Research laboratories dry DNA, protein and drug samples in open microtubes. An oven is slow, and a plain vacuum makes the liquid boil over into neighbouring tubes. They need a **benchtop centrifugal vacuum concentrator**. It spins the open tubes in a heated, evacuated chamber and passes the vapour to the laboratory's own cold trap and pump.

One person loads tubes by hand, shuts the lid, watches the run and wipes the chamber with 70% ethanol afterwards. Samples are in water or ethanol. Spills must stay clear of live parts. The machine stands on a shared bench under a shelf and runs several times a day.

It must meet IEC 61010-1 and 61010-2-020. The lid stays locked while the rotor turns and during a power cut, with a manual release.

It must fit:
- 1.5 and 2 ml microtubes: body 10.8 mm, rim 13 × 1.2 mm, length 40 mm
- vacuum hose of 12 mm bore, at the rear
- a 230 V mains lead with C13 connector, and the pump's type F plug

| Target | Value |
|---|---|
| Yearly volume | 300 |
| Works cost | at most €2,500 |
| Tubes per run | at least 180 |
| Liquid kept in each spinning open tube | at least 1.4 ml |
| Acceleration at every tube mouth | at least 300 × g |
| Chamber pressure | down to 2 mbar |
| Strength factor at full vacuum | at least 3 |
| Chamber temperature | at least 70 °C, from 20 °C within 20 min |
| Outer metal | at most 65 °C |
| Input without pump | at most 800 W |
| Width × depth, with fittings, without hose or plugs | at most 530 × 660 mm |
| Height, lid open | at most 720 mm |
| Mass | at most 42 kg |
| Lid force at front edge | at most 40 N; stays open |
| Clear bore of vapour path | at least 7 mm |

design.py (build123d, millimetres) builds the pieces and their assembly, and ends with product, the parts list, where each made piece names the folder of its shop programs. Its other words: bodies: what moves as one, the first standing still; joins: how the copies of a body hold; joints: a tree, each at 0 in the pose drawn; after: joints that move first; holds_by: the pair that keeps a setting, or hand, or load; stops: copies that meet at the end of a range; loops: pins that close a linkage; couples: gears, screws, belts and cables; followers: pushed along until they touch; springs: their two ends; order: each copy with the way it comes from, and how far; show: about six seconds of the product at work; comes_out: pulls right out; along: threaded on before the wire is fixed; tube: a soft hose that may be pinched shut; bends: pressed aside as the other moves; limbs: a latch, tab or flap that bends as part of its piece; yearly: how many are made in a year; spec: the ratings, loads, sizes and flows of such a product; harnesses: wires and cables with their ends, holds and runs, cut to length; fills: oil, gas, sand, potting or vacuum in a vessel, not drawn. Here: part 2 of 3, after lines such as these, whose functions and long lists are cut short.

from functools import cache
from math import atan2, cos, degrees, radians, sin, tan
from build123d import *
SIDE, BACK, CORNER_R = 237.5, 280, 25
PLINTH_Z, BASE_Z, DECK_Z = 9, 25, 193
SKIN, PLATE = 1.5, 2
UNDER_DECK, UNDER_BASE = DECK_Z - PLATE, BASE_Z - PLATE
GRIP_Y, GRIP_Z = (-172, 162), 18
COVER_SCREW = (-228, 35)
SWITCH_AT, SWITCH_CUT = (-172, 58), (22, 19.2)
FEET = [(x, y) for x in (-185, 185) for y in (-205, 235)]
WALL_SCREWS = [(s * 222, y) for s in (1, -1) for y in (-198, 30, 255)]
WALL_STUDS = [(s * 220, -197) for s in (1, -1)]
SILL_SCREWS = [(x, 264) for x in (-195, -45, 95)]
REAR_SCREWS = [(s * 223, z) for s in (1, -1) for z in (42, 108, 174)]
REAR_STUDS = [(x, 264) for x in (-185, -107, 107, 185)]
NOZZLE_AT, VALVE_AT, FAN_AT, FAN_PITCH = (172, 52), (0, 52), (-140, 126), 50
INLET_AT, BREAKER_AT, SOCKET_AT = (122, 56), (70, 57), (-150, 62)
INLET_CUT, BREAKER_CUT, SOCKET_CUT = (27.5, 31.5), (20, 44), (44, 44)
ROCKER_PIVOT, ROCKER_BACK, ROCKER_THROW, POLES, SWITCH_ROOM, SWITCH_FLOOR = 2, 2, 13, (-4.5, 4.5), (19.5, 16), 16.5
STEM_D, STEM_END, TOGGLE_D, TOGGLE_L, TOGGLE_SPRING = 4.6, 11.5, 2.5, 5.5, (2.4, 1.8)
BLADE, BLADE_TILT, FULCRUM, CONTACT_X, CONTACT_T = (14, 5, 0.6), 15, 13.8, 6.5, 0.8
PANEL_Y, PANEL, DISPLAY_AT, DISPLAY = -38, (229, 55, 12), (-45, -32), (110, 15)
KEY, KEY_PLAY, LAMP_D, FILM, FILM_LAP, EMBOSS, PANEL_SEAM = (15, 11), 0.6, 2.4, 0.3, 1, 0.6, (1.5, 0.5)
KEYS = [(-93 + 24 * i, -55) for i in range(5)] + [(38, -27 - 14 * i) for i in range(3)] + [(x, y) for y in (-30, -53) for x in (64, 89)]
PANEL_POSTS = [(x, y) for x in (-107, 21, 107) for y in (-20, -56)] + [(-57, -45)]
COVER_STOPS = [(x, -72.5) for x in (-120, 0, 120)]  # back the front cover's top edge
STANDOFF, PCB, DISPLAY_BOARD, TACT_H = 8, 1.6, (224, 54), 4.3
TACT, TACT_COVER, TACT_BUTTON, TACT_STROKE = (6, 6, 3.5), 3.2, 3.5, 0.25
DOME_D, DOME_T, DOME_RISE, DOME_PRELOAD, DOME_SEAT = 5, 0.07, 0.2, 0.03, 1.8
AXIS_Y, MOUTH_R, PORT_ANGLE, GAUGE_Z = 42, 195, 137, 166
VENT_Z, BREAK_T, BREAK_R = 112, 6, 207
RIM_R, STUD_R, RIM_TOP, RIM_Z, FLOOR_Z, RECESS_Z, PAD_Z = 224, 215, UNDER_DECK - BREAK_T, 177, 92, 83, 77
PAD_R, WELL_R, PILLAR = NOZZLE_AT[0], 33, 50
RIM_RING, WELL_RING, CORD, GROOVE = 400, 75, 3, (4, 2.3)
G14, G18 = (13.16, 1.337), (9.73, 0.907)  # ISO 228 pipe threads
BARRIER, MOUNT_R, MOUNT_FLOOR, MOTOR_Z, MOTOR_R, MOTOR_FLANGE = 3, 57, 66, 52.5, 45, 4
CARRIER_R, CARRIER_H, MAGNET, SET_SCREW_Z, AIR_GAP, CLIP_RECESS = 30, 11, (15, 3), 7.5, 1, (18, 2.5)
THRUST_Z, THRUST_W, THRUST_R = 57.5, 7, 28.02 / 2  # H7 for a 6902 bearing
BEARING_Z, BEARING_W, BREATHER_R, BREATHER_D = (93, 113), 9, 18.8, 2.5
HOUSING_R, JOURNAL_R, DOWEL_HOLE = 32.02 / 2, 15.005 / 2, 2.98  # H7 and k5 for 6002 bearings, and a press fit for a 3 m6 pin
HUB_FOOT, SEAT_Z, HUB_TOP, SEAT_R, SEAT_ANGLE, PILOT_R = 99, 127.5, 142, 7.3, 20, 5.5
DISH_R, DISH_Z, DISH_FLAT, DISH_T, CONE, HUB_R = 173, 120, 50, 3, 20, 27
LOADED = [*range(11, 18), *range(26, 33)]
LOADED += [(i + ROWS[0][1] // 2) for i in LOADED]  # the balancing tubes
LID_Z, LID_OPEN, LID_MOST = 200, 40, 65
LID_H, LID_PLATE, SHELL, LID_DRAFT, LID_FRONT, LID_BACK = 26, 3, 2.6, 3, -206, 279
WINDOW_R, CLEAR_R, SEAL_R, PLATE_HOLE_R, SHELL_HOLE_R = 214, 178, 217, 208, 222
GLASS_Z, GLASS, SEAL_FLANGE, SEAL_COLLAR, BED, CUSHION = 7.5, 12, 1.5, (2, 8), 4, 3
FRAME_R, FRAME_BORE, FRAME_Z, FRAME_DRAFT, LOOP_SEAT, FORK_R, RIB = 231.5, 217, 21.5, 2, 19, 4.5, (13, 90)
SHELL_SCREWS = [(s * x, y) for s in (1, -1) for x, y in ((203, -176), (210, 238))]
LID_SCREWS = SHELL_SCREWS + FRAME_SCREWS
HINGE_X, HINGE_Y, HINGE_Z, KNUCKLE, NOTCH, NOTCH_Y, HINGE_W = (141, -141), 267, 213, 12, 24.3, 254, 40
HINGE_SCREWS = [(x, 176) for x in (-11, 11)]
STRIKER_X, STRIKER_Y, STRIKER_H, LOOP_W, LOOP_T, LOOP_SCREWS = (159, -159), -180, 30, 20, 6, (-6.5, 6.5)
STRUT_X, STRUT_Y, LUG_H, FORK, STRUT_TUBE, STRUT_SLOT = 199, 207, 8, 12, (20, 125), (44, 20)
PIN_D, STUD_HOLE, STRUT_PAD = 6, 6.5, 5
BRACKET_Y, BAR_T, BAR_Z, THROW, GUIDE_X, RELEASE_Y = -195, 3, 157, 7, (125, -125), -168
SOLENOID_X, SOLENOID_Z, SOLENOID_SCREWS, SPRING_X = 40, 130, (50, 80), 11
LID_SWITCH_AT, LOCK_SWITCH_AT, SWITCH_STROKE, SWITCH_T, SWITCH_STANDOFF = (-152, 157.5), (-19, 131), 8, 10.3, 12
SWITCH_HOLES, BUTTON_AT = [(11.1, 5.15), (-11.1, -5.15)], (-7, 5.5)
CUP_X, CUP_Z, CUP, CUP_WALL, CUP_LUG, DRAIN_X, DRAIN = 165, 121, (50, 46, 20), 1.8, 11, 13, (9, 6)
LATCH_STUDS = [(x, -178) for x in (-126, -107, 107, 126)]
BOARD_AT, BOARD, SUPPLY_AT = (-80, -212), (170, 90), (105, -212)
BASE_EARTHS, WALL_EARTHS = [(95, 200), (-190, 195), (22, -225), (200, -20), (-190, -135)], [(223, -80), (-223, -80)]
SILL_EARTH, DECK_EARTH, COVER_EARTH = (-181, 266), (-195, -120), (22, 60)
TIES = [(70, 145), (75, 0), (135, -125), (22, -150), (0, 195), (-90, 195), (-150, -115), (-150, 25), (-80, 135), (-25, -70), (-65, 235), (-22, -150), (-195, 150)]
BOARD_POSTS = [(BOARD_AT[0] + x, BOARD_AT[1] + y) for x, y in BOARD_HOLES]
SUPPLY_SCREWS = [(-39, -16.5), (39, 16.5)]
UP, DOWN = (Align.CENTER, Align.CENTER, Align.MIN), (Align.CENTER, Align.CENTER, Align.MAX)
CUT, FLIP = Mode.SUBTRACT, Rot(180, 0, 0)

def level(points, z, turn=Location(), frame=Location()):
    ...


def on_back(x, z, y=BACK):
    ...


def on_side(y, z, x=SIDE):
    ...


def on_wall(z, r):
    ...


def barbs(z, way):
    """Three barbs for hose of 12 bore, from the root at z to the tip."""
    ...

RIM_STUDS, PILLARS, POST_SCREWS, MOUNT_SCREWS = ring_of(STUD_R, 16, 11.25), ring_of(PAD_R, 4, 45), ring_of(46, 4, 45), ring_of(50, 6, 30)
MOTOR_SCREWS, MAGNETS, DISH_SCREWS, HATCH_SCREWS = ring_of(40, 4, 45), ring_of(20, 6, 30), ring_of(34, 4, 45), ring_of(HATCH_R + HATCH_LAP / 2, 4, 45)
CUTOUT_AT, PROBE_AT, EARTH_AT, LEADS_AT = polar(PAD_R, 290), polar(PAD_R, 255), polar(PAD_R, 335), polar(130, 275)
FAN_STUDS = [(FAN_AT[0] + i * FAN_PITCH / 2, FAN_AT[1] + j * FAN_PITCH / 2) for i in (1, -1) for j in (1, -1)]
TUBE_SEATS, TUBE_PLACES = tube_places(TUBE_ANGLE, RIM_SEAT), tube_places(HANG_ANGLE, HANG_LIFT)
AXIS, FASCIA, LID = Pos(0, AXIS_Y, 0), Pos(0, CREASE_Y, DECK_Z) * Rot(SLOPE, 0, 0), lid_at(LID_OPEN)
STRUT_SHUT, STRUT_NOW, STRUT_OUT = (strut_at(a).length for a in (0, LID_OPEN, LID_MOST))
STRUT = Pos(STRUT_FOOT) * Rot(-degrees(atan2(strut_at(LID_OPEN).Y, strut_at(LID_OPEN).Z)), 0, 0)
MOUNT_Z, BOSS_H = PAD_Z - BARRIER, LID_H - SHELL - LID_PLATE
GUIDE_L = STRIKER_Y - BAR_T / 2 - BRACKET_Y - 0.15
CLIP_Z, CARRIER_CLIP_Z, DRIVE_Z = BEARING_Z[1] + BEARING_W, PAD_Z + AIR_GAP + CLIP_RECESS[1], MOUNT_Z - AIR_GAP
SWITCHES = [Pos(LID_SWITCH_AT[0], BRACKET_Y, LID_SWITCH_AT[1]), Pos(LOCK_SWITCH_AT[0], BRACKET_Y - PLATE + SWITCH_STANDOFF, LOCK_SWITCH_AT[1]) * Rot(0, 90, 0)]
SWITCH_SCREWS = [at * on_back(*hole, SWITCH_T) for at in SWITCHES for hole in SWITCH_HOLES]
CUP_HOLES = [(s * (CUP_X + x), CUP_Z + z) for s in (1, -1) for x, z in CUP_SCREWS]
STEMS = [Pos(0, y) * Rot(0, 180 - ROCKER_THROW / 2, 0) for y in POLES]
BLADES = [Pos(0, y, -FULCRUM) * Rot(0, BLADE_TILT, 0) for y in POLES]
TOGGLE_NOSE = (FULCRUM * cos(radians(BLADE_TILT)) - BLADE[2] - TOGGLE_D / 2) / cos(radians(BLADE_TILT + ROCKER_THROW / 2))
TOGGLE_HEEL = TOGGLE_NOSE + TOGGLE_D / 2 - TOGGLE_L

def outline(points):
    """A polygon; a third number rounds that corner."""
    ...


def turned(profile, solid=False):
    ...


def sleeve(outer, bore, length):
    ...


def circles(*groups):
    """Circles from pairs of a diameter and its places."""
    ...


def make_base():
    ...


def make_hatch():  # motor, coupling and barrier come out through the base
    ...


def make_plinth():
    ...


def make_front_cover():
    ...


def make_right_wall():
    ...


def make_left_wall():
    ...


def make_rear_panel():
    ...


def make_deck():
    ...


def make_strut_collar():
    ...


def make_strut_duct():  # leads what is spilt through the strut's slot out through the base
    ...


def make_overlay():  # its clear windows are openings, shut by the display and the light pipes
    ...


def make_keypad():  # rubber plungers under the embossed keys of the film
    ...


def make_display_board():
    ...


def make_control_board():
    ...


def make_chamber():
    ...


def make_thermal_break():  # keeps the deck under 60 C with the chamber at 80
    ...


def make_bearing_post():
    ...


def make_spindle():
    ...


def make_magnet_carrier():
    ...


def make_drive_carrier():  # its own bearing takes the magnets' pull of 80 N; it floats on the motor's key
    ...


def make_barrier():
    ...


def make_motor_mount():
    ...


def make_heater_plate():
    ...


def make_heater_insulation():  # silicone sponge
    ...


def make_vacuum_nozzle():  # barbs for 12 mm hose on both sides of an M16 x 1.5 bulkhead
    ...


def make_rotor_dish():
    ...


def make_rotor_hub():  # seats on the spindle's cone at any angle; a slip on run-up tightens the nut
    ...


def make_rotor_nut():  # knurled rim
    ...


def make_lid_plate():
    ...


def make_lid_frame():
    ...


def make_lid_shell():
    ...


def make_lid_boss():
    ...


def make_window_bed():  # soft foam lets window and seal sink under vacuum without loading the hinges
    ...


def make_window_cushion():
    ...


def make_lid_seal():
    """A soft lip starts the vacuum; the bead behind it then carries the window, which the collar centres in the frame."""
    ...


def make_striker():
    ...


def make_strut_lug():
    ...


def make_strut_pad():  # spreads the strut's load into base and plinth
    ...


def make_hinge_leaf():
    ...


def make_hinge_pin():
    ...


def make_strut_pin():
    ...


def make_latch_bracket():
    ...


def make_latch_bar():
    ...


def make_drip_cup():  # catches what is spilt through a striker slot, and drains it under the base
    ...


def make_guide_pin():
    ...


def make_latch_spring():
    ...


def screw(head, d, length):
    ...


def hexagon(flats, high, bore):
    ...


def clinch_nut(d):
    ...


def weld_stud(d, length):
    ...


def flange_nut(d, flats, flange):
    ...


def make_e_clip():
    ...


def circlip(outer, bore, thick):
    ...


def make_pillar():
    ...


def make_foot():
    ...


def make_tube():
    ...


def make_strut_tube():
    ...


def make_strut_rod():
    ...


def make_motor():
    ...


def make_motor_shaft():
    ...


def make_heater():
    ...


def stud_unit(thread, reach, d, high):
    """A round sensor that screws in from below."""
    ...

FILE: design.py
def make_vacuum_elbow():
    drop = PAD_Z - NOZZLE_AT[1]
    with BuildPart() as part:
        add(stud_unit(G14[0], 10, 19, drop + 8))
        with Locations(Pos(0, 0, -drop) * Rot(-90, 0, 0)):
            add(turned([(6, 0), *barbs(16, 1)], solid=True))
            Cylinder(4.25, 40, align=UP, mode=CUT)
        Hole(4.25, drop + 4.5)
    return part.part


def make_vent_elbow():
    with BuildPart() as part:
        add(stud_unit(G18[0], 7, 13, 19))
        with Locations(Pos(0, 0, -12) * Rot(0, -90, 0)):
            Cylinder(6, 20, align=UP)
            Cylinder(2, 20, align=UP, mode=CUT)
        Hole(2.5, 15)
    return part.part


def make_vent_valve():
    with BuildPart() as part:
        Box(24, 24, 50, align=DOWN)
        Cylinder(5, 12, align=UP)
        Hole(2, 14)
        with Locations(Pos(0, 0, -20) * Rot(0, 90, 0)):
            Cylinder(6, 24, align=UP)
            Cylinder(2, 24, align=UP, mode=CUT)
    return part.part


def make_fan():
    with BuildPart() as part:
        with BuildSketch():
            RectangleRounded(60, 60, 4)
            Circle(28.5, mode=CUT)
            Circle(13)
            with PolarLocations(21, 7):
                Rectangle(18, 4)
            with GridLocations(FAN_PITCH, FAN_PITCH, 2, 2):
                Circle(2.2, mode=CUT)
        extrude(amount=-15)
    return part.part


def snap_in(cut, depth, panel=PLATE):
    """The body of a panel unit: a bezel in front and two barbs behind the sheet."""
    with BuildPart() as part:
        with BuildSketch():
            RectangleRounded(cut[0] + 3, cut[1] + 3, 1.5)
        extrude(amount=1.5)
        Box(cut[0] - 0.2, cut[1] - 0.2, depth, align=DOWN)
        with BuildSketch(Plane.XZ):
            half = cut[0] / 2
            Polygon((-half - 0.5, -panel), (0.1 - half, -panel - 5), (half - 0.1, -panel - 5), (half + 0.5, -panel), align=None)
        extrude(amount=3, both=True)
    return part.part


def make_mains_inlet():  # IEC 60320 C14
    with BuildPart() as part:
        add(snap_in(INLET_CUT, 22))
        with BuildSketch(Plane.XY.offset(1.5)):
            add(outline([(-12.2, -3, 2), (12.2, -3, 2), (12.2, 8), (7, 13.4), (-7, 13.4), (-12.2, 8)]))
            with Locations((-7, 3), (7, 3), (0, 7)):
                Rectangle(2, 4, mode=CUT)
        extrude(amount=-17, mode=CUT)
    return part.part


def make_breaker():
    with BuildPart() as part:
        add(snap_in(BREAKER_CUT, 36))
        with Locations((0, 6)):
            Box(8, 10, 8, align=UP)
        with Locations((0, -12)):
            Cylinder(3, 3, align=UP)
    return part.part


def make_pump_socket():  # CEE 7/3, type F
    with BuildPart() as part:
        add(snap_in(SOCKET_CUT, 38))
        Hole(19.5, 16)
        with GridLocations(19, 0, 2, 1):
            Hole(2.6, 36)
    return part.part


def make_mains_switch():  # its brass fulcrums and contacts are drawn as part of the housing
    half, post, slope = SWITCH_ROOM[0] / 2, CONTACT_T / 2, tan(radians(BLADE_TILT))
    ridge = -ROCKER_BACK * tan(radians(ROCKER_THROW / 2))
    with BuildPart() as part:
        add(snap_in(SWITCH_CUT, 20, SKIN))
        Box(*SWITCH_ROOM, 2 * (ROCKER_PIVOT + SWITCH_FLOOR), mode=CUT)
        with Locations(Pos(0, 0, -ROCKER_PIVOT) * Rot(90, 0, 0)):
            Hole(1.05, 9)
        with BuildSketch(Plane.XZ), Locations((0, -ROCKER_PIVOT)):  # the wall between the poles stops the rocker both ways
            Polygon((-half, -SWITCH_FLOOR), (half, -SWITCH_FLOOR), (half, -ROCKER_BACK - (half - ridge) * tan(radians(ROCKER_THROW))), (ridge, -ROCKER_BACK), (-half, -ROCKER_BACK), align=None)
        extrude(amount=0.75, both=True)
        with BuildSketch(*[Plane.XZ.offset(y) for y in POLES]), Locations((0, -ROCKER_PIVOT)):
            for x in (-CONTACT_X, 0, CONTACT_X):  # a blade's contact, fulcrum and rest
                Polygon((x - post, -SWITCH_FLOOR), (x + post, -SWITCH_FLOOR), *[(u, -FULCRUM - abs(u) * slope) for u in (x + post, x, x - post)], align=None)
        extrude(amount=BLADE[1] / 2, both=True)
        with Locations(*level([(0, y) for y in POLES], -ROCKER_PIVOT - SWITCH_FLOOR)), GridLocations(0, BLADE[1], 1, 2):
            Box(CONTACT_T, 1.4, SWITCH_FLOOR - FULCRUM + 1.2, align=UP)  # ears in the blade's notches
    return part.part


def make_rocker():
    with BuildPart() as part:
        with BuildSketch(Plane.XZ):
            Polygon((-8, -ROCKER_BACK), (8, -ROCKER_BACK), (8.3, 5.7), (0, 3.8), (-8.3, 3.8), align=None)
        extrude(amount=7.8, both=True)
        Cylinder(1, 17.8, rotation=(90, 0, 0))
        with Locations(*STEMS):
            Cylinder(STEM_D / 2, STEM_END, align=UP)
            with Locations((0, 0, ROCKER_BACK)):
                Cylinder(TOGGLE_D / 2 + 0.05, STEM_END, align=UP, mode=CUT)
    return part.part


def make_rocker_plunger():  # its spring presses it on the greased blade, which tips over as it passes the fulcrum
    with BuildPart() as part:
        Cylinder(TOGGLE_D / 2, TOGGLE_L - TOGGLE_D / 2, align=DOWN)
        Sphere(TOGGLE_D / 2)
    return part.part


def make_contact_blade():
    with BuildPart() as part:
        with BuildSketch():
            Rectangle(*BLADE[:2])
            with GridLocations(0, BLADE[1], 1, 2):
                Rectangle(CONTACT_T + 0.4, 1.6, mode=CUT)
        extrude(amount=BLADE[2])
    return part.part


def make_tact_switch():  # the dome stands on one contact and snaps down on the other; contacts and legs are drawn as part of the housing
    rim, mouth, contact = DOME_D / 2 + 0.05, TACT_BUTTON / 2 + 0.05, DOME_SEAT + DOME_RISE - DOME_PRELOAD - TACT_STROKE
    with BuildPart() as part:
        Box(*TACT, align=UP)
        with GridLocations(0, 4.5, 1, 2):
            Box(9, 0.7, 0.3, align=UP)
        add(turned([(mouth, TACT[2]), (mouth, TACT_COVER), (rim, TACT_COVER), (rim, DOME_SEAT), (rim - 0.3, DOME_SEAT), (rim - 0.3, contact)], solid=True), mode=CUT)
    return part.part


def make_tact_button():
    r, flange, tip = TACT_BUTTON / 2, DOME_D / 2 - 0.05, DOME_SEAT + DOME_RISE + DOME_T - DOME_PRELOAD
    return turned([(r, TACT_H), (r, TACT_COVER), (flange, TACT_COVER), (flange, tip + 0.5), (0.6, tip + 0.5), (0.6, tip)], solid=True)


def make_snap_dome():
    r = DOME_D / 2
    with BuildPart() as part:
        with BuildSketch(Plane.XZ):
            with BuildLine():
                under, over = [TangentArc((0, DOME_RISE + z), (r, z), tangent=(1, 0)) for z in (0, DOME_T)]
                Line(under @ 0, over @ 0)
                Line(under @ 1, over @ 1)
            make_face()
        revolve()
    return part.part


def make_power_supply():
    with BuildPart() as part:
        Box(129, 97, 30, align=UP)
        with Locations((-64.5, 0, 18)):
            Box(28, 97, 12, align=UP, mode=CUT)
        with Locations(*SUPPLY_SCREWS):
            Hole(1.5, 5)
    return part.part


def make_solenoid():
    with BuildPart() as part:
        with Locations((SOLENOID_X + 25, 0)):
            Box(50, 2 * (STRIKER_Y - BRACKET_Y), 26)
        with Locations(Pos(SOLENOID_X, 0) * Rot(0, 90, 0)):
            Hole(5.6, 30 + THROW + 0.2)
        with Locations(*[on_back(x, 0, BRACKET_Y - STRIKER_Y) for x in SOLENOID_SCREWS]):
            Hole(1.5, 5)
    return part.part


def make_plunger():
    with BuildPart() as part:
        add(turned([(5.5, -5), (5.5, SPRING_X - 1), (8, SPRING_X - 1), (8, SPRING_X), (5.5, SPRING_X), (5.5, SOLENOID_X + 30)], solid=True), rotation=(0, 90, 0))
        Box(14, BAR_T + 0.2, 12, mode=CUT)
        Cylinder(DOWEL_HOLE / 2, 12, rotation=(90, 0, 0), mode=CUT)
    return part.part


def make_lid_switch():
    with BuildPart() as part:
        with BuildSketch(Plane.XZ):
            with Locations((0, -3)):
                RectangleRounded(28, 22, 2)
            add(circles((3.1, SWITCH_HOLES)), mode=CUT)
        extrude(amount=-SWITCH_T)
        with Locations((*BUTTON_AT, 8)):
            Box(3.1, 7.1, 2 * (SWITCH_STROKE + 1), mode=CUT)
    return part.part


def make_tie_mount():
    with BuildPart() as part:
        Box(19, 19, 1.5, align=UP)
        Box(8, 8, 4.5, align=UP)
        with Locations((0, 0, 1.5)):
            Box(4, 8, 1.8, align=UP, mode=CUT)
            Box(8, 4, 1.8, align=UP, mode=CUT)
    return part.part


# Places of the parts that go with others
ALONG_X = Rot(0, 90, 0)
CARRIER, CUPS = AXIS * Pos(0, 0, PAD_Z + AIR_GAP), [Pos(0, STRIKER_Y, CUP_Z) * Rot(0, 0, a) * Pos(CUP_X, 0) for a in (0, 180)]
HINGES = [LID * Pos(x, HINGE_Y, HINGE_Z - LID_Z) for x in HINGE_X]
HINGE_PINS = [at * ALONG_X * Pos(0, 0, -HINGE_W / 2) for at in HINGES]
STRIKERS = level([(x, STRIKER_Y) for x in STRIKER_X], 0, FLIP, LID)
LUGS = [Pos(STRUT_X, STRUT_Y, BASE_Z), LID * Pos(STRUT_X, STRUT_Y, 0) * FLIP]
STRUT_PINS = [STRUT * Pos(FORK / 2, 0, z) * Rot(0, -90, 0) for z in (0, STRUT_NOW)]
GUIDES = [on_back(x, BAR_Z, BRACKET_Y + GUIDE_L) for x in GUIDE_X]
HINGE_BOLTS = [on_back(x + dx, z) for x in HINGE_X for dx, z in HINGE_SCREWS]
COVER_SCREWS = [on_side(*COVER_SCREW, x) for x in (SIDE, -SIDE)]
VENT_PORT, GAUGE_PORT = on_wall(VENT_Z, 202.3), on_wall(GAUGE_Z, 203.5)
LOCK_PRESS = 3  # the bar, when home, holds the second switch 1 past its closing point
BOND_STUDS = [Pos(*DECK_EARTH, UNDER_DECK) * FLIP, on_back(*COVER_EARTH, SKIN - BACK)]
EARTHS = level(BASE_EARTHS, BASE_Z) + level(WALL_EARTHS, BASE_Z + SKIN) + level([SILL_EARTH], BASE_Z + PLATE) + [at * Pos(0, 0, 0.8) for at in BOND_STUDS]
TIE_MOUNTS = level(TIES, BASE_Z) + [on_back(-108, BAR_Z, BRACKET_Y - PLATE) * FLIP]
HOSE_Y = (AXIS_Y + 12, BACK - 15)
ROCKER, TACTS = on_side(*SWITCH_AT, SIDE - ROCKER_PIVOT), level(KEYS, -STANDOFF, frame=FASCIA)

if __name__ == "__main__":
    m3x6, m4x8, m4x10, m4_nut, m4_clinch, m6_clinch = screw("pan", 3, 6), screw("button", 4, 8), screw("button", 4, 10), hexagon(7, 3.2, 4), clinch_nut(4), clinch_nut(6)
    standoff, e_clip, tube, magnet = sleeve(4.2, 3, STANDOFF), make_e_clip(), make_tube(), sleeve(MAGNET[0], 0, MAGNET[1])
    assembly = Compound(children=[
        Location() * make_base(),  # Base-1
        Location() * make_plinth(),  # Plinth-1
        AXIS * Pos(0, 0, UNDER_BASE - PLATE) * make_hatch(),  # Hatch-1
        *[at * m4x8 for at in level(HATCH_SCREWS, UNDER_BASE - PLATE, FLIP, AXIS)],  # Hatch screw
        *[at * m4_clinch for at in level(HATCH_SCREWS, BASE_Z, frame=AXIS)],  # Hatch nut
        Location() * make_front_cover(),  # Front cover-1
        Location() * make_right_wall(),  # Right wall-1
        Location() * make_left_wall(),  # Left wall-1
        Location() * make_rear_panel(),  # Rear panel-1
        Location() * make_deck(),  # Deck-1
        *[at * make_foot() for at in level(FEET, 0)],  # Foot
        *[at * m6_clinch for at in level(FEET, BASE_Z)],  # Foot nut
        *[at * m4x8 for at in COVER_SCREWS],  # Cover screw
        *[at * Pos(0, 0, -SKIN - PLATE) * FLIP * m4_clinch for at in COVER_SCREWS],  # Cover nut
        *[at * m4x8 for at in level(WALL_SCREWS, UNDER_BASE, FLIP)],  # Wall screw
        *[at * m4_clinch for at in level(WALL_SCREWS, BASE_Z + SKIN)],  # Wall nut
        *[at * m4x8 for at in level(SILL_SCREWS, UNDER_BASE, FLIP)],  # Sill screw
        *[at * m4_clinch for at in level(SILL_SCREWS, BASE_Z + PLATE)],  # Sill nut
        *[on_back(*at) * m4x8 for at in REAR_SCREWS],  # Rear screw
        *[on_back(*at, BACK - PLATE - SKIN) * FLIP * m4_clinch for at in REAR_SCREWS],  # Rear nut
        *[at * weld_stud(4, 8) for at in level(LATCH_STUDS + REAR_STUDS + WALL_STUDS, UNDER_DECK, FLIP)],  # Deck stud
        *[at * weld_stud(4, 8) for at in level(COVER_STOPS, -PLATE, FLIP, FASCIA)],  # Cover stop
        *[at * flange_nut(4, 7, 9.5) for at in level(LATCH_STUDS + REAR_STUDS, UNDER_DECK - PLATE, FLIP) + level(WALL_STUDS, UNDER_DECK - SKIN, FLIP)],  # Deck nut
        Pos(STRUT_X, STRUT_Y + 2, DECK_Z) * make_strut_collar(),  # Strut collar-1
        Pos(STRUT_X, STRUT_Y + 2, BASE_Z) * make_strut_duct(),  # Strut duct-1
        FASCIA * make_overlay(),  # Overlay-1
        FASCIA * Pos(0, 0, -PLATE) * make_keypad(),  # Keypad-1
        FASCIA * Pos(0, 0, -STANDOFF - PCB) * make_display_board(),  # Display board-1
        FASCIA * Pos(*DISPLAY_AT, -STANDOFF) * Box(DISPLAY[0] + 2 * FILM_LAP, DISPLAY[1] + 2 * FILM_LAP, STANDOFF, align=UP),  # Display-1
        *[at * make_tact_switch() for at in TACTS],  # Tact switch
        *[at * Pos(0, 0, DOME_SEAT) * make_snap_dome() for at in TACTS],  # Snap dome
        *[at * make_tact_button() for at in TACTS],  # Tact button
        *[at * standoff for at in level(PANEL_POSTS, 0, FLIP, FASCIA)],  # Panel standoff
        *[at * m3x6 for at in level(PANEL_POSTS, -STANDOFF - PCB, FLIP, FASCIA)],  # Panel screw
        Pos(*BOARD_AT, UNDER_BASE + STANDOFF) * make_control_board(),  # Control board-1
        *[at * standoff for at in level(BOARD_POSTS, UNDER_BASE)],  # Board standoff
        *[at * m3x6 for at in level(BOARD_POSTS, UNDER_BASE + STANDOFF + PCB)],  # Board screw
        Pos(*SUPPLY_AT, BASE_Z) * make_power_supply(),  # Power supply-1
        *[at * m3x6 for at in level(SUPPLY_SCREWS, UNDER_BASE, FLIP, Pos(*SUPPLY_AT))],  # Supply screw
        *[at * sleeve(4, 0, 12) for at in level(BASE_EARTHS, UNDER_BASE) + level([*WALL_EARTHS, SILL_EARTH], BASE_Z)],  # Earth stud
        *[at * weld_stud(4, 12) for at in BOND_STUDS],  # Earth weld stud
        AXIS * Pos(*EARTH_AT, PAD_Z - 1) * FLIP * m4x8,  # Earth screw-1
        *[at * Pos(0, 0, z) * m4_nut for z in (0, 4.2) for at in EARTHS],  # Earth nut
        *[at * make_tie_mount() for at in TIE_MOUNTS],  # Tie mount
        on_side(*SWITCH_AT) * make_mains_switch(),  # Mains switch-1
        ROCKER * make_rocker(),  # Rocker-1
        *[ROCKER * at * Pos(0, 0, ROCKER_BACK) * sleeve(*TOGGLE_SPRING, TOGGLE_HEEL - ROCKER_BACK) for at in STEMS],  # Rocker spring
        *[ROCKER * at * Pos(0, 0, TOGGLE_NOSE) * make_rocker_plunger() for at in STEMS],  # Rocker plunger
        *[ROCKER * at * make_contact_blade() for at in BLADES],  # Contact blade
        on_back(*INLET_AT) * make_mains_inlet(),  # Mains inlet-1
        on_back(*BREAKER_AT) * make_breaker(),  # Breaker-1
        on_back(*SOCKET_AT) * make_pump_socket(),  # Pump socket-1
        on_back(*FAN_AT, BACK - PLATE) * make_fan(),  # Fan-1
        *[on_back(*at) * FLIP * sleeve(4, 0, 22) for at in FAN_STUDS],  # Fan stud
        *[on_back(*at, BACK - PLATE - 15) * FLIP * m4_nut for at in FAN_STUDS],  # Fan nut
        on_back(*VALVE_AT, BACK - PLATE) * make_vent_valve(),  # Vent valve-1
        on_back(*VALVE_AT) * hexagon(16, 5, 10),  # Valve nut-1
        on_back(*NOZZLE_AT) * make_vacuum_nozzle(),  # Vacuum nozzle-1
        on_back(*NOZZLE_AT, BACK - PLATE) * FLIP * hexagon(24, 8, 16),  # Nozzle nut-1
        on_back(*NOZZLE_AT, HOSE_Y[0]) * sleeve(22, 12, HOSE_Y[1] - HOSE_Y[0]),  # Vacuum hose-1
        *[on_back(*NOZZLE_AT, y) * sleeve(23.2, 21.6, 7) for y in (HOSE_Y[0] + 6, HOSE_Y[1] - 13)],  # Hose clamp
        AXIS * Pos(PAD_R, 0, PAD_Z) * make_vacuum_elbow(),  # Vacuum elbow-1
        VENT_PORT * make_vent_elbow(),  # Vent elbow-1
        AXIS * make_chamber(),  # Chamber-1
        *[AXIS * Pos(0, 0, z - GROOVE[1] / 2) * Torus((RIM_RING + CORD) / 2, CORD / 2) for z in (RIM_TOP, UNDER_DECK)],  # Rim O-ring
        AXIS * Pos(0, 0, RIM_TOP) * make_thermal_break(),  # Thermal break-1
        AXIS * Pos(0, 0, PAD_Z + GROOVE[1] / 2) * Torus((WELL_RING + CORD) / 2, CORD / 2),  # Barrier O-ring-1
        AXIS * Pos(0, 0, FLOOR_Z + GROOVE[1] / 2) * Torus((WELL_RING + CORD) / 2, CORD / 2),  # Post O-ring-1
        *[at * weld_stud(4, 20) for at in level(RIM_STUDS, UNDER_DECK, FLIP, AXIS)],  # Rim stud
        *[at * flange_nut(4, 7, 9.5) for at in level(RIM_STUDS, RIM_Z, FLIP, AXIS)],  # Rim nut
        *[at * make_pillar() for at in level(PILLARS, BASE_Z, frame=AXIS)],  # Pillar
        *[at * screw("button", 5, 10) for at in level(PILLARS, UNDER_BASE, FLIP, AXIS)],  # Pillar screw
        AXIS * Pos(0, 0, RECESS_Z - 1.5) * make_heater(),  # Heater-1
        AXIS * Pos(0, 0, PAD_Z - 0.75) * make_heater_insulation(),  # Heater insulation-1
        AXIS * Pos(0, 0, PAD_Z - PLATE) * make_heater_plate(),  # Heater plate-1
        AXIS * Pos(*CUTOUT_AT, PAD_Z) * stud_unit(4, 6, 17, 12),  # Thermal cut-out-1
        AXIS * Pos(*PROBE_AT, PAD_Z) * stud_unit(4, 6, 8, 8),  # Temperature probe-1
        GAUGE_PORT * stud_unit(G18[0], 7, 16, 28),  # Pressure sensor-1
        AXIS * make_bearing_post(),  # Bearing post-1
        *[at * screw("cap", 4, 12) for at in level(POST_SCREWS, FLOOR_Z + 5, frame=AXIS)],  # Post screw
        *[AXIS * Pos(0, 0, z) * sleeve(32, 20.5, BEARING_W) for z in BEARING_Z],  # Bearing outer ring
        *[AXIS * Pos(0, 0, z) * sleeve(20.4, 15, BEARING_W) for z in BEARING_Z],  # Bearing inner ring
        AXIS * Pos(0, 0, CLIP_Z + 0.05) * circlip(33.7, 27.5, 1.2),  # Circlip-1
        AXIS * make_spindle(),  # Spindle-1
        CARRIER * make_magnet_carrier(),  # Magnet carrier-1
        AXIS * Pos(0, 0, CARRIER_CLIP_Z - 0.8) * circlip(10.6, 7.6, 0.8),  # Spindle clip-1
        AXIS * make_drive_carrier(),  # Drive carrier-1
        AXIS * Pos(0, 0, THRUST_Z) * sleeve(28, 19.3, THRUST_W),  # Drive bearing outer ring-1
        AXIS * Pos(0, 0, THRUST_Z) * sleeve(19.2, 15, THRUST_W),  # Drive bearing inner ring-1
        AXIS * Pos(0, 0, THRUST_Z - 1) * circlip(18.7, 14.3, 1),  # Drive clip-1
        *[at * magnet for z in (PAD_Z + AIR_GAP, DRIVE_Z - MAGNET[1]) for at in level(MAGNETS, z, frame=AXIS)],  # Magnet
        CARRIER * Pos(11.2, 0, SET_SCREW_Z) * ALONG_X * screw("set", 4, 8),  # Set screw-1
        AXIS * Pos(0, 0, MOUNT_Z) * make_barrier(),  # Barrier-1
        AXIS * make_motor_mount(),  # Motor mount-1
        *[at * screw("cap", 5, 16) for at in level(MOUNT_SCREWS, MOUNT_Z - 5, FLIP, AXIS)],  # Mount screw
        AXIS * Pos(0, 0, MOTOR_Z) * make_motor(),  # Motor-1
        AXIS * Pos(0, 0, MOTOR_Z) * make_motor_shaft(),  # Motor shaft-1
        *[at * screw("cap", 4, 12) for at in level(MOTOR_SCREWS, MOTOR_Z - MOTOR_FLANGE, FLIP, AXIS)],  # Motor screw
        AXIS * make_rotor_dish(),  # Rotor dish-1
        AXIS * make_rotor_hub(),  # Rotor hub-1
        *[at * m4x10 for at in level(DISH_SCREWS, DISH_Z, frame=AXIS)],  # Dish screw
        AXIS * Pos(0, 0, HUB_TOP) * make_rotor_nut(),  # Rotor nut-1
        *[AXIS * TUBE_PLACES[i] * tube for i in LOADED],  # Tube
        LID * make_lid_plate(),  # Lid plate-1
        LID * make_lid_frame(),  # Lid frame-1
        LID * make_lid_shell(),  # Lid shell-1
        *[at * make_lid_boss() for at in level(SHELL_SCREWS, LID_PLATE, frame=LID)],  # Lid boss
        *[at * turned([(1.5, 0), (2, 0), (2, -6), (1.5, -6)]) for at in level(SHELL_SCREWS, LID_PLATE, FLIP, LID)],  # Lid insert
        *[at * screw("sunk", 3, 12) for at in level(LID_SCREWS, 0, FLIP, LID)],  # Lid screw
        LID * AXIS * make_lid_seal(),  # Lid seal-1
        LID * AXIS * Pos(0, 0, GLASS_Z) * sleeve(2 * WINDOW_R, 0, GLASS),  # Window-1
        LID * AXIS * Pos(0, 0, (LID_PLATE + GLASS_Z - SEAL_FLANGE - BED) / 2) * make_window_bed(),  # Window bed-1
        LID * AXIS * Pos(0, 0, (GLASS_Z + GLASS + FRAME_Z - CUSHION) / 2) * make_window_cushion(),  # Window cushion-1
        *[at * make_striker() for at in STRIKERS],  # Striker
        *[at * make_strut_lug() for at in LUGS],  # Strut lug
        *[at * Pos(0, y, -LOOP_SEAT) * FLIP * screw("cap", 3, 25) for at in STRIKERS + LUGS[1:] for y in LOOP_SCREWS],  # Striker screw
        Pos(0, STRUT_Y, UNDER_BASE - STRUT_PAD) * make_strut_pad(),  # Strut pad-1
        *[LUGS[0] * Pos(0, y, -PLATE - STRUT_PAD) * FLIP * screw("cap", 3, 12) for y in LOOP_SCREWS],  # Lug screw
        STRUT * make_strut_rod(),  # Strut rod-1
        STRUT * Pos(0, 0, STRUT_NOW) * FLIP * make_strut_tube(),  # Strut tube-1
        *[at * make_strut_pin() for at in STRUT_PINS],  # Strut pin
        *[at * Pos(0, 0, FORK + 0.32) * e_clip for at in STRUT_PINS],  # Strut clip
        *[Pos(x, HINGE_Y, HINGE_Z) * make_hinge_leaf() for x in HINGE_X],  # Hinge leaf
        *[at * Pos(0, 0, 6) * screw("button", 6, 16) for at in HINGE_BOLTS],  # Hinge screw
        *[at * Pos(0, 0, -PLATE) * FLIP * m6_clinch for at in HINGE_BOLTS],  # Hinge nut
        *[at * make_hinge_pin() for at in HINGE_PINS],  # Hinge pin
        *[at * Rot(0, a, 0) * Pos(0, 0, KNUCKLE / 2 + 0.1) * sleeve(10, 6.2, 6) for at in HINGES for a in (90, -90)],  # Hinge spacer
        *[at * Pos(0, 0, HINGE_W + 0.32) * e_clip for at in HINGE_PINS],  # Hinge clip
        Location() * make_latch_bracket(),  # Latch bracket-1
        Location() * make_latch_bar(),  # Latch bar-1
        *[at * make_guide_pin() for at in GUIDES],  # Guide pin
        *[at * Pos(0, 0, -GUIDE_L - PLATE) * FLIP * m4x8 for at in GUIDES],  # Guide screw
        *[at * Pos(0, 0, BAR_T + 0.32) * e_clip for at in GUIDES],  # Guide clip
        Pos(0, STRIKER_Y, SOLENOID_Z) * make_solenoid(),  # Solenoid-1
        Pos(0, STRIKER_Y, SOLENOID_Z) * make_plunger(),  # Plunger-1
        on_back(0, SOLENOID_Z, STRIKER_Y - 5) * sleeve(3, 0, 10),  # Plunger pin-1
        *[on_back(x, SOLENOID_Z, BRACKET_Y - PLATE) * FLIP * m3x6 for x in SOLENOID_SCREWS],  # Solenoid screw
        Pos(SPRING_X, STRIKER_Y, SOLENOID_Z) * ALONG_X * make_latch_spring(),  # Latch spring-1
        *[at * make_lid_switch() for at in SWITCHES],  # Lid switch
        *[at * Pos(*BUTTON_AT, 7 - press) * Box(3, 7, SWITCH_STROKE + 1, align=UP) for at, press in zip(SWITCHES, (0, LOCK_PRESS))],  # Lid switch button
        *[at * screw("pan", 3, 16) for at in SWITCH_SCREWS],  # Switch screw
        *[at * Pos(0, 0, -SWITCH_T - PLATE) * FLIP * hexagon(5.5, 2.4, 3) for at in SWITCH_SCREWS[:2]],  # Switch nut
        *[at * Pos(0, 0, -SWITCH_T - SWITCH_STANDOFF) * sleeve(4.2, 3, SWITCH_STANDOFF) for at in SWITCH_SCREWS[2:]],  # Switch standoff
        *[at * make_drip_cup() for at in CUPS],  # Drip cup
        *[at * Pos(DRAIN_X, 0, GRIP_Z - CUP_Z) * sleeve(*DRAIN, CUP_Z + 6 - GRIP_Z) for at in CUPS],  # Drain hose
        *[on_back(*at, BRACKET_Y - PLATE) * FLIP * screw("pan", 2.9, 9.5) for at in CUP_HOLES],  # Cup screw
    ])


def each(name, last, first=1):
    return [f"{name}-{i}" for i in range(first, last + 1)]


def joined(copies, to, how):
    return [[copy, to, how] for copy in copies]


def made(material, finish, *names):
    return {name: {"folder": name.lower().replace(" ", "_"), "material": material, "finish": finish} for name in names}


def bought(what, *names, **more):
    return {name: {"bought": what, **more} for name in names}


def thread(male, d, pitch, start, end):
    return {"male": male, "d": d, "pitch": pitch, "from": start, "to": end}


def stud(d, pitch, reach, z=0):
    return [thread(True, d, pitch, [0, 0, z], [0, 0, z + reach])]


def put(copies, way=None, travel=30, **more):
    return {"put": [copies] if isinstance(copies, str) else copies, **({"from": way, "travel": travel} if way else {}), **more}


def earth_point(k, copy, way):
    return [put(copy, way), *[put(f"Earth nut-{n}", toward(EARTHS[k - 1])) for n in (k, k + len(EARTHS))]]


def spot(place, x=0, y=0, z=0):
    return list((place * Pos(x, y, z)).position)


def toward(place, x=0, y=0, z=1):
    return list((place * Pos(x, y, z)).position - place.position)


def plug(ref, on="Control board-1", **more):
    return {"board": on, "ref": ref, **more}


def end(on, by, at, out, **more):
    return {"on": on, "by": by, "at": list(at), "out": out, **more}


def earth(k, out):
    return end((each("Earth stud", 8) + each("Earth weld stud", 2))[k - 1], "ring M4", spot(EARTHS[k - 1], z=3.2), out, row=toward(EARTHS[k - 1]))


def ties(**ways):
    return {name: {"tie": f"Tie mount-{name[1:]}", "at": spot(TIE_MOUNTS[int(name[1:]) - 1], z=8.5), "along": way} for name, way in ways.items()}


def wires(start, finish, size, amps, **colours):
    """Pin for pin between two ends; each keyword is a net."""
    return [[net, f"{start}.{pin}", f"{finish}.{pin}", f"{size} {colour}", amps] for pin, (net, colour) in enumerate(colours.items(), 1) if colour]


def harness(name, after, ends, runs, wires, **more):
    return {"name": name, "after": after, "ends": ends, "runs": runs, "wires": wires, **more}


def straps(name, after, base, **others):
    """Earth wires from a stud on the base; each keyword is an end and its length."""
    return harness(name, after, {"base": base, **{key: far for key, (far, _) in others.items()}}, [["base", length, key] for key, (_, length) in others.items()], [["PE", "base.1", f"{key}.1", PE] for key in others])


def lead(name, ref, unit, way, size, amps, colours, after="@deck", **holds):
    return harness(name, after, {"plug": plug(ref), "unit": unit}, [["plug", *way, "unit"]], wires("plug", "unit", size, amps, **colours), holds=ties(**holds))


RIGHT, LEFT, REAR, FRONT, TOP, BELOW = [1, 0, 0], [-1, 0, 0], [0, 1, 0], [0, -1, 0], [0, 0, 1], [0, 0, -1]
OVER_LID, UNDER_LID, OVER_PANEL, UNDER_PANEL = toward(LID), toward(LID, z=-1), toward(FASCIA), toward(FASCIA, z=-1)
WHITE, GREY, BLACK = "#f2f2f2 paint", "#3c4144 paint", "#1d1e1e paint"
TUBES, FIRST_TUBE, LID_KEY = each("Tube", len(LOADED)), AXIS * TUBE_PLACES[LOADED[-8]], KEYS[-1]
HANDLED, LID_EDGE, MAINS, PE = TUBES[-8], spot(LID, 0, LID_FRONT, 5), "0.75 mm2", "0.75 mm2 green-yellow"
TERMINALS, INLET, BREAKER, SOCKET = Pos(*SUPPLY_AT, BASE_Z) * Pos(-58, 0, 18), on_back(*INLET_AT, BACK - 22), on_back(*BREAKER_AT, BACK - 36), on_back(*SOCKET_AT, BACK - 38)

ROCKER_SWITCH, TACT_SWITCH = "rocker switch, two poles, 250 V 10 A, snap-in, 40 N mm, with two springs of 1.1 N/mm, free length 9", "tact switch 6 x 6 x 4.3, surface mount, stroke 0.25, 2.6 N"

product = {
    "name": "Benchtop centrifugal vacuum concentrator",
    "yearly": 300,
    "pieces": {  # the screws of drive, rotor, latch and lid carry a dry locking patch
        **made("steel DC01", BLACK, "Base", "Plinth", "Hatch"),
        **made("steel DC01", WHITE, "Front cover", "Right wall", "Left wall", "Rear panel"),
        **made("stainless steel 304", GREY, "Deck"),
        **made("steel DC01", "zinc steel", "Latch bracket"),
        **made("stainless steel 304", "stainless steel", "Latch bar", "Striker"),
        **made("mild steel S235", "blackened steel", "Strut lug"),
        **made("mild steel S235", BLACK, "Strut pad"),
        **made("stainless steel 17-4PH", "stainless steel", "Hinge pin"),
        **made("stainless steel 303", "stainless steel", "Strut pin"),
        **made("stainless steel 316", "stainless steel", "Spindle", "Vacuum nozzle"),
        **made("stainless steel 430", "stainless steel", "Magnet carrier", "Drive carrier"),
        **made("brass C360", "brass", "Guide pin"),
        **made("spring steel", "steel", "Latch spring"),
        **made("aluminium A356", "#34383a paint", "Chamber"),  # the coat is PTFE
        **made("aluminium 6061-T6", "aluminium", "Motor mount"),
        **made("aluminium 6061-T6", "#1d1e1e anodised aluminium", "Bearing post", "Rotor hub", "Rotor nut", "Hinge leaf"),
        **made("aluminium 5052-H32", "#45484a anodised aluminium", "Rotor dish"),
        **made("aluminium 5052-H32", "aluminium", "Heater plate"),
        **made("aluminium 5052-H32", BLACK, "Lid plate"),
        **made("ABS", "#242627 plastic", "Lid shell", "Lid boss"),
        **made("aluminium A356", BLACK, "Lid frame"),
        **made("PETG", "black plastic", "Drip cup", "Strut duct"),
        **made("silicone", "#d6d5d0 rubber", "Lid seal", "Keypad"),
        **made("foam", "black rubber", "Window bed", "Window cushion"),  # soft open-cell polyurethane
        **made("foam", "#b5533c rubber", "Heater insulation"),  # silicone sponge
        **made("rubber EPDM", "black rubber", "Strut collar"),
        **made("PET", "#f8f8f8 plastic", "Overlay"),
        **made("G10 laminate", "#b9c49a plastic", "Barrier"),
        **made("G10 laminate", "#34383a plastic", "Thermal break"),
        **made("FR4", "green plastic", "Control board", "Display board"),
        **bought("ISO7380 M4x8", "Cover screw", "Wall screw", "Sill screw", "Rear screw", "Guide screw", "Earth screw", "Hatch screw", finish="stainless steel"),
        **bought("ISO7380 M4x10", "Dish screw", material="stainless steel 316"),
        **bought("ISO7380 M5x10", "Pillar screw"),
        **bought("ISO7380 M6x16", "Hinge screw", finish="stainless steel"),
        **bought("ISO7045 M3x6", "Panel screw", "Board screw", "Supply screw", "Solenoid screw"),
        **bought("ISO7045 M3x16", "Switch screw"),
        **bought("ISO4032 M3", "Switch nut"),
        **bought("ISO4762 M3x12", "Lug screw"),
        **bought("ISO4762 M3x25", "Striker screw"),
        **bought("ISO4762 M4x12", "Post screw", "Motor screw", material="stainless steel 316"),
        **bought("ISO4762 M5x16", "Mount screw"),
        **bought("TAPPING 2.9x9.5", "Cup screw"),
        **bought("ISO10642 M3x12", "Lid screw", finish="stainless steel"),
        **bought("ISO4026 M4x8", "Set screw", material="stainless steel 316"),
        **bought("ISO4032 M4", "Fan nut", "Earth nut"),
        **bought("serrated flange nut DIN 6923 M4", "Deck nut", "Rim nut", material="steel", finish="zinc steel", threads=[thread(False, 4, 0.7, [0, 0, 0], [0, 0, 4])]),
        **bought("ISO4035 M10x1", "Valve nut", finish="brass"),
        **bought("ISO4035 M16x1.5", "Nozzle nut"),
        **bought("CLINCH M4", "Cover nut", "Wall nut", "Sill nut", "Rear nut", "Hatch nut"),
        **bought("CLINCH M6", "Foot nut", "Hinge nut"),
        **bought("weld stud ISO 13918 PT M4 x 8", "Deck stud", material="stainless steel 304", finish="stainless steel", threads=stud(4, 0.7, 8)),
        **bought("weld pin ISO 13918 UT 4 x 8", "Cover stop", material="stainless steel 304", finish="stainless steel"),
        **bought("weld stud ISO 13918 PT M4 x 20", "Rim stud", material="stainless steel 304", finish="stainless steel", threads=stud(4, 0.7, 20)),
        **bought("STUD M4x12", "Earth stud"),  # the coat is masked round every earth point
        **bought("weld stud ISO 13918 PT M4 x 12", "Earth weld stud", material="stainless steel 304", finish="stainless steel", threads=stud(4, 0.7, 12)),
        **bought("STUD M4x22", "Fan stud", finish=WHITE),
        **bought("STANDOFF M3x8", "Panel standoff", "Board standoff"),  # those in the stainless fascia are of the hardened kind
        **bought("INSERT M3x6", "Lid insert"),
        **bought("STANDOFF M3x12", "Switch standoff"),
        **bought("ISO2338 3x10", "Plunger pin"),
        **bought("DIN6799 4", "Strut clip", "Hinge clip", "Guide clip"),
        **bought("BEARING 6002", "Bearing outer ring", "Bearing inner ring", material="stainless steel 440C"),  # sealed, C3 play, vacuum grease
        **bought("BEARING 6902", "Drive bearing outer ring", "Drive bearing inner ring"),
        **bought(f"ORING {RIM_RING}x{CORD}", "Rim O-ring", material="rubber FKM"),
        **bought(f"ORING {WELL_RING}x{CORD}", "Barrier O-ring", "Post O-ring", material="rubber FKM"),
        **bought("MAGNET 15x3", "Magnet"),  # epoxy-coated NdFeB of a 150 C grade
        **bought("circlip DIN 472 32 x 1.2", "Circlip", material="stainless spring steel 301", finish="stainless steel", flexible=True),
        **bought("circlip DIN 471 8 x 0.8", "Spindle clip", material="stainless spring steel 301", finish="stainless steel", flexible=True),
        **bought("circlip DIN 471 15 x 1", "Drive clip", material="spring steel", finish="blackened steel", flexible=True),
        **bought(f"toughened safety glass EN 12150, disc {2 * WINDOW_R} x {GLASS}, heat-soaked, ground edge, anti-shatter film on top", "Window", material="toughened glass", finish="clear", grams=4320),  # 34 MPa under vacuum, of 120
        **bought("self-adhesive cable tie mount 19 x 19", "Tie mount", material="PA6", finish="white plastic"),
        **bought("nylon spacer 6.2 x 10 x 6", "Hinge spacer", material="PA6", finish="black plastic"),
        **bought("hexagon spacer M5 x 50, male and female", "Pillar", material="steel", finish="zinc steel", threads=stud(5, 0.8, 10, PILLAR) + [thread(False, 5, 0.8, [0, 0, 0], [0, 0, 12])]),
        **bought("rubber foot 32 x 23 with M6 stud", "Foot", material="rubber", finish="black rubber", threads=stud(6, 1, 8, UNDER_BASE)),
        **bought("microtube 1.5 ml, cap open", "Tube", material="PP", finish="#d5dade plastic", grams=1, prop=True),
        **bought("gas spring 250 N with 60 N friction brake, 15/6, stroke 80, fork ends", "Strut tube", material="steel", finish="black paint", grams=70),
        **bought("gas spring 250 N with 60 N friction brake, 15/6, stroke 80, fork ends", "Strut rod", material="steel", finish="chrome", grams=35),
        **bought("flat brushless motor 24 V 50 W, 0.2 N m, with flange, keyed shaft, driver, speed output and thermal protection", "Motor", material="aluminium", finish="black paint", grams=400),
        **bought("flat brushless motor 24 V 50 W, 0.2 N m, with flange, keyed shaft, driver, speed output and thermal protection", "Motor shaft", material="steel", finish="steel"),
        **bought("self-adhesive silicone heater mat 230 V 400 W", "Heater", material="silicone", finish="#b5533c rubber", grams=130),
        **bought("thermal cut-out 100 C, 250 V 10 A, M4 stud", "Thermal cut-out", material="ceramic", finish="white plastic", grams=8, threads=stud(4, 0.7, 6)),
        **bought("NTC thermistor probe 10k, M4 stud", "Temperature probe", material="stainless steel 304", finish="stainless steel", threads=stud(4, 0.7, 6)),
        **bought("absolute pressure sensor 0 to 1.1 bar, 5 V, R1/8, sealed thread", "Pressure sensor", material="stainless steel 316", finish="stainless steel", grams=30, threads=stud(*G18, 7)),
        **bought("swivel hose elbow G1/4 x 12 with FKM seal", "Vacuum elbow", material="stainless steel 316", finish="stainless steel", threads=stud(*G14, 10)),
        **bought("swivel push-in elbow R1/8 x 6, sealed thread", "Vent elbow", material="stainless steel 316", finish="stainless steel", threads=stud(*G18, 7)),
        **bought("solenoid vent valve 24 V 3 W, normally open, with inlet filter, M10 x 1 bulkhead", "Vent valve", material="stainless steel 316", finish="stainless steel", grams=90, threads=stud(10, 1, 12)),
        **bought("silicone vacuum hose 12 x 22", "Vacuum hose", material="silicone", finish="#d6d5d0 rubber", flexible=True),
        **bought("ear clamp 22", "Hose clamp", material="stainless steel 304", finish="stainless steel", flexible=True),
        **bought("PVC hose 6 x 9", "Drain hose", material="PVC", finish="clear", flexible=True),
        **bought("fan 60 x 15, 24 V 2 W", "Fan", material="PBT", finish="black plastic", grams=40),
        **bought("IEC C14 inlet with fuse T 6.3 A, snap-in", "Mains inlet", material="PA6", finish="black plastic"),
        **bought("earth leakage breaker, two poles, 230 V 6 A 30 mA, snap-in", "Breaker", material="PA6", finish="grey plastic"),
        **bought("type F socket 250 V 16 A, snap-in", "Pump socket", material="PA6", finish="#e4dfcc plastic"),
        **bought(ROCKER_SWITCH, "Mains switch", "Rocker", "Rocker plunger", material="PA6", finish="black plastic"),
        **bought(ROCKER_SWITCH, "Rocker spring", material="spring steel", finish="steel"),
        **bought(ROCKER_SWITCH, "Contact blade", material="brass C260", finish="silver"),
        **bought(TACT_SWITCH, "Tact switch", "Tact button", material="PA6", finish="black plastic"),
        **bought(TACT_SWITCH, "Snap dome", material="stainless spring steel 301", finish="stainless steel", flexible=True),
        **bought("enclosed power supply 230 V to 24 V 4.5 A, 108 W", "Power supply", material="aluminium", finish="aluminium", grams=340, threads=[thread(False, 3, 0.5, [x, y, 0], [x, y, 5]) for x, y in SUPPLY_SCREWS]),
        **bought("pull solenoid 24 V 36 W at 10% duty, 35 N at 7 mm", "Solenoid", material="steel", finish="zinc steel", grams=190, threads=[thread(False, 3, 0.5, [x, BRACKET_Y - STRIKER_Y, 0], [x, BRACKET_Y - STRIKER_Y + 5, 0]) for x in SOLENOID_SCREWS]),
        **bought("pull solenoid 24 V 36 W at 10% duty, 35 N at 7 mm", "Plunger", material="steel", finish="steel"),
        **bought("LED display module, ten digits, I2C, 5 V 0.6 W", "Display", material="PC", finish="#101010 plastic", grams=20),
        **bought("sealed door switch IP67 with leads, holes 22.2 x 10.3, sprung plunger 1 N, stroke 8, closes at 2", "Lid switch", "Lid switch button", material="PBT", finish="black plastic"),
    },
    "bodies": {
        "frame": ["Base-1"],
        "lid": ["Lid plate-1", "Lid frame-1", "Lid shell-1", "Lid seal-1", "Window-1", "Window bed-1", "Window cushion-1", "Strut lug-2", *each("Lid boss", 4), *each("Lid insert", 4), *each("Lid screw", 10), *each("Striker", 2), *each("Striker screw", 6),  # window and seal float 2 mm on the foam bed
                *each("Hinge pin", 2), *each("Hinge spacer", 4), *each("Hinge clip", 2)],
        "strut tube": ["Strut tube-1", "Strut pin-2", "Strut clip-2"],
        "strut rod": ["Strut rod-1", "Strut pin-1", "Strut clip-1"],
        "latch": ["Latch bar-1", "Plunger-1", "Plunger pin-1"],
        "lid button": ["Lid switch button-1"],
        "lock button": ["Lid switch button-2"],
        "rocker": ["Rocker-1", *each("Rocker spring", 2)],
        **{f"toggle {k}": [f"Rocker plunger-{k}"] for k in (1, 2)},
        **{f"blade {k}": [f"Contact blade-{k}"] for k in (1, 2)},
        "key button": ["Tact button-12"],  # every key's button sinks like this one
        "motor": ["Motor shaft-1", "Drive carrier-1", "Drive bearing inner ring-1", "Drive clip-1", *each("Magnet", 12, 7)],
        "spindle": ["Spindle-1", "Spindle clip-1", "Magnet carrier-1", "Set screw-1", *each("Magnet", 6), *each("Bearing inner ring", 2)],
        "rotor": ["Rotor hub-1", "Rotor dish-1", *each("Dish screw", 4), *[t for t in TUBES if t != HANDLED]],
        "nut": ["Rotor nut-1"],
        "tube": [HANDLED],  # every tube lifts out like this one
    },
    "joins": [
        *joined(["Plinth-1", "Strut pad-1"], "Base-1", "weld"),  # stitch welds from below
        *joined([*each("Foot nut", 4), *each("Hatch nut", 4), *each("Board standoff", 6), *each("Earth stud", 5)], "Base-1", "press"),
        *joined([*each("Tie mount", len(TIES)), "Strut duct-1"], "Base-1", "glue"),  # the duct stands in a bead of sealant
        *joined(each("Cover nut", 2), "Plinth-1", "press"),
        *joined([*each("Wall nut", 3), *each("Rear nut", 3), "Earth stud-6"], "Right wall-1", "press"),
        *joined([*each("Wall nut", 6, 4), *each("Rear nut", 6, 4), "Earth stud-7"], "Left wall-1", "press"),
        *joined(each("Sill nut", 3) + each("Hinge nut", 4) + each("Fan stud", 4) + ["Earth stud-8"], "Rear panel-1", "press"),
        *joined(each("Panel standoff", 7), "Deck-1", "press"),
        *joined(each("Deck stud", 10) + each("Cover stop", 3) + each("Rim stud", len(RIM_STUDS)), "Deck-1", "weld"),  # capacitor-discharge welds leave the show face clean
        ["Earth weld stud-1", "Deck-1", "weld"],
        ["Earth weld stud-2", "Front cover-1", "weld"],
        [f"Tie mount-{len(TIE_MOUNTS)}", "Latch bracket-1", "glue"],
        *joined(each("Switch standoff", 2), "Latch bracket-1", "press"),
        *[[hose, cup, "glue"] for hose, cup in zip(each("Drain hose", 2), each("Drip cup", 2))],
        *joined(["Mains inlet-1", "Breaker-1", "Pump socket-1"], "Rear panel-1", "snap"),
        ["Mains switch-1", "Right wall-1", "snap"],
        *joined(["Overlay-1", "Strut collar-1"], "Deck-1", "glue"),  # the film also sticks to the display's rim
        *joined(["Display-1", *each("Tact switch", len(KEYS))], "Display board-1", "solder"),
        *joined(each("Hose clamp", 2), "Vacuum hose-1", "clamp"),
        *joined(["Vacuum elbow-1", "Vacuum nozzle-1"], "Vacuum hose-1", "press"),  # stretched over the barbs
        *joined(each("Bearing outer ring", 2), "Bearing post-1", "glue"),  # they slide in between shoulder and circlip; retaining compound stops them creeping
        ["Drive bearing outer ring-1", "Motor mount-1", "glue"],
        ["Drive bearing inner ring-1", "Drive carrier-1", "press"],
        *joined(each("Bearing inner ring", 2), "Spindle-1", "press"),
        *joined(each("Magnet", 6), "Magnet carrier-1", "glue"),  # poles alternate
        *joined(each("Magnet", 12, 7), "Drive carrier-1", "glue"),
        *joined(each("Lid boss", 4), "Lid shell-1", "glue"),
        ["Window cushion-1", "Lid frame-1", "glue"],
        ["Window bed-1", "Lid plate-1", "glue"],
        ["Heater-1", "Chamber-1", "glue"],
        *[[insert, boss, "press"] for insert, boss in zip(each("Lid insert", 4), each("Lid boss", 4))],  # knurled and melted in
        ["Plunger pin-1", "Plunger-1", "press"],
        *joined([t for t in TUBES if t != HANDLED], "Rotor dish-1", "rests"),
    ],
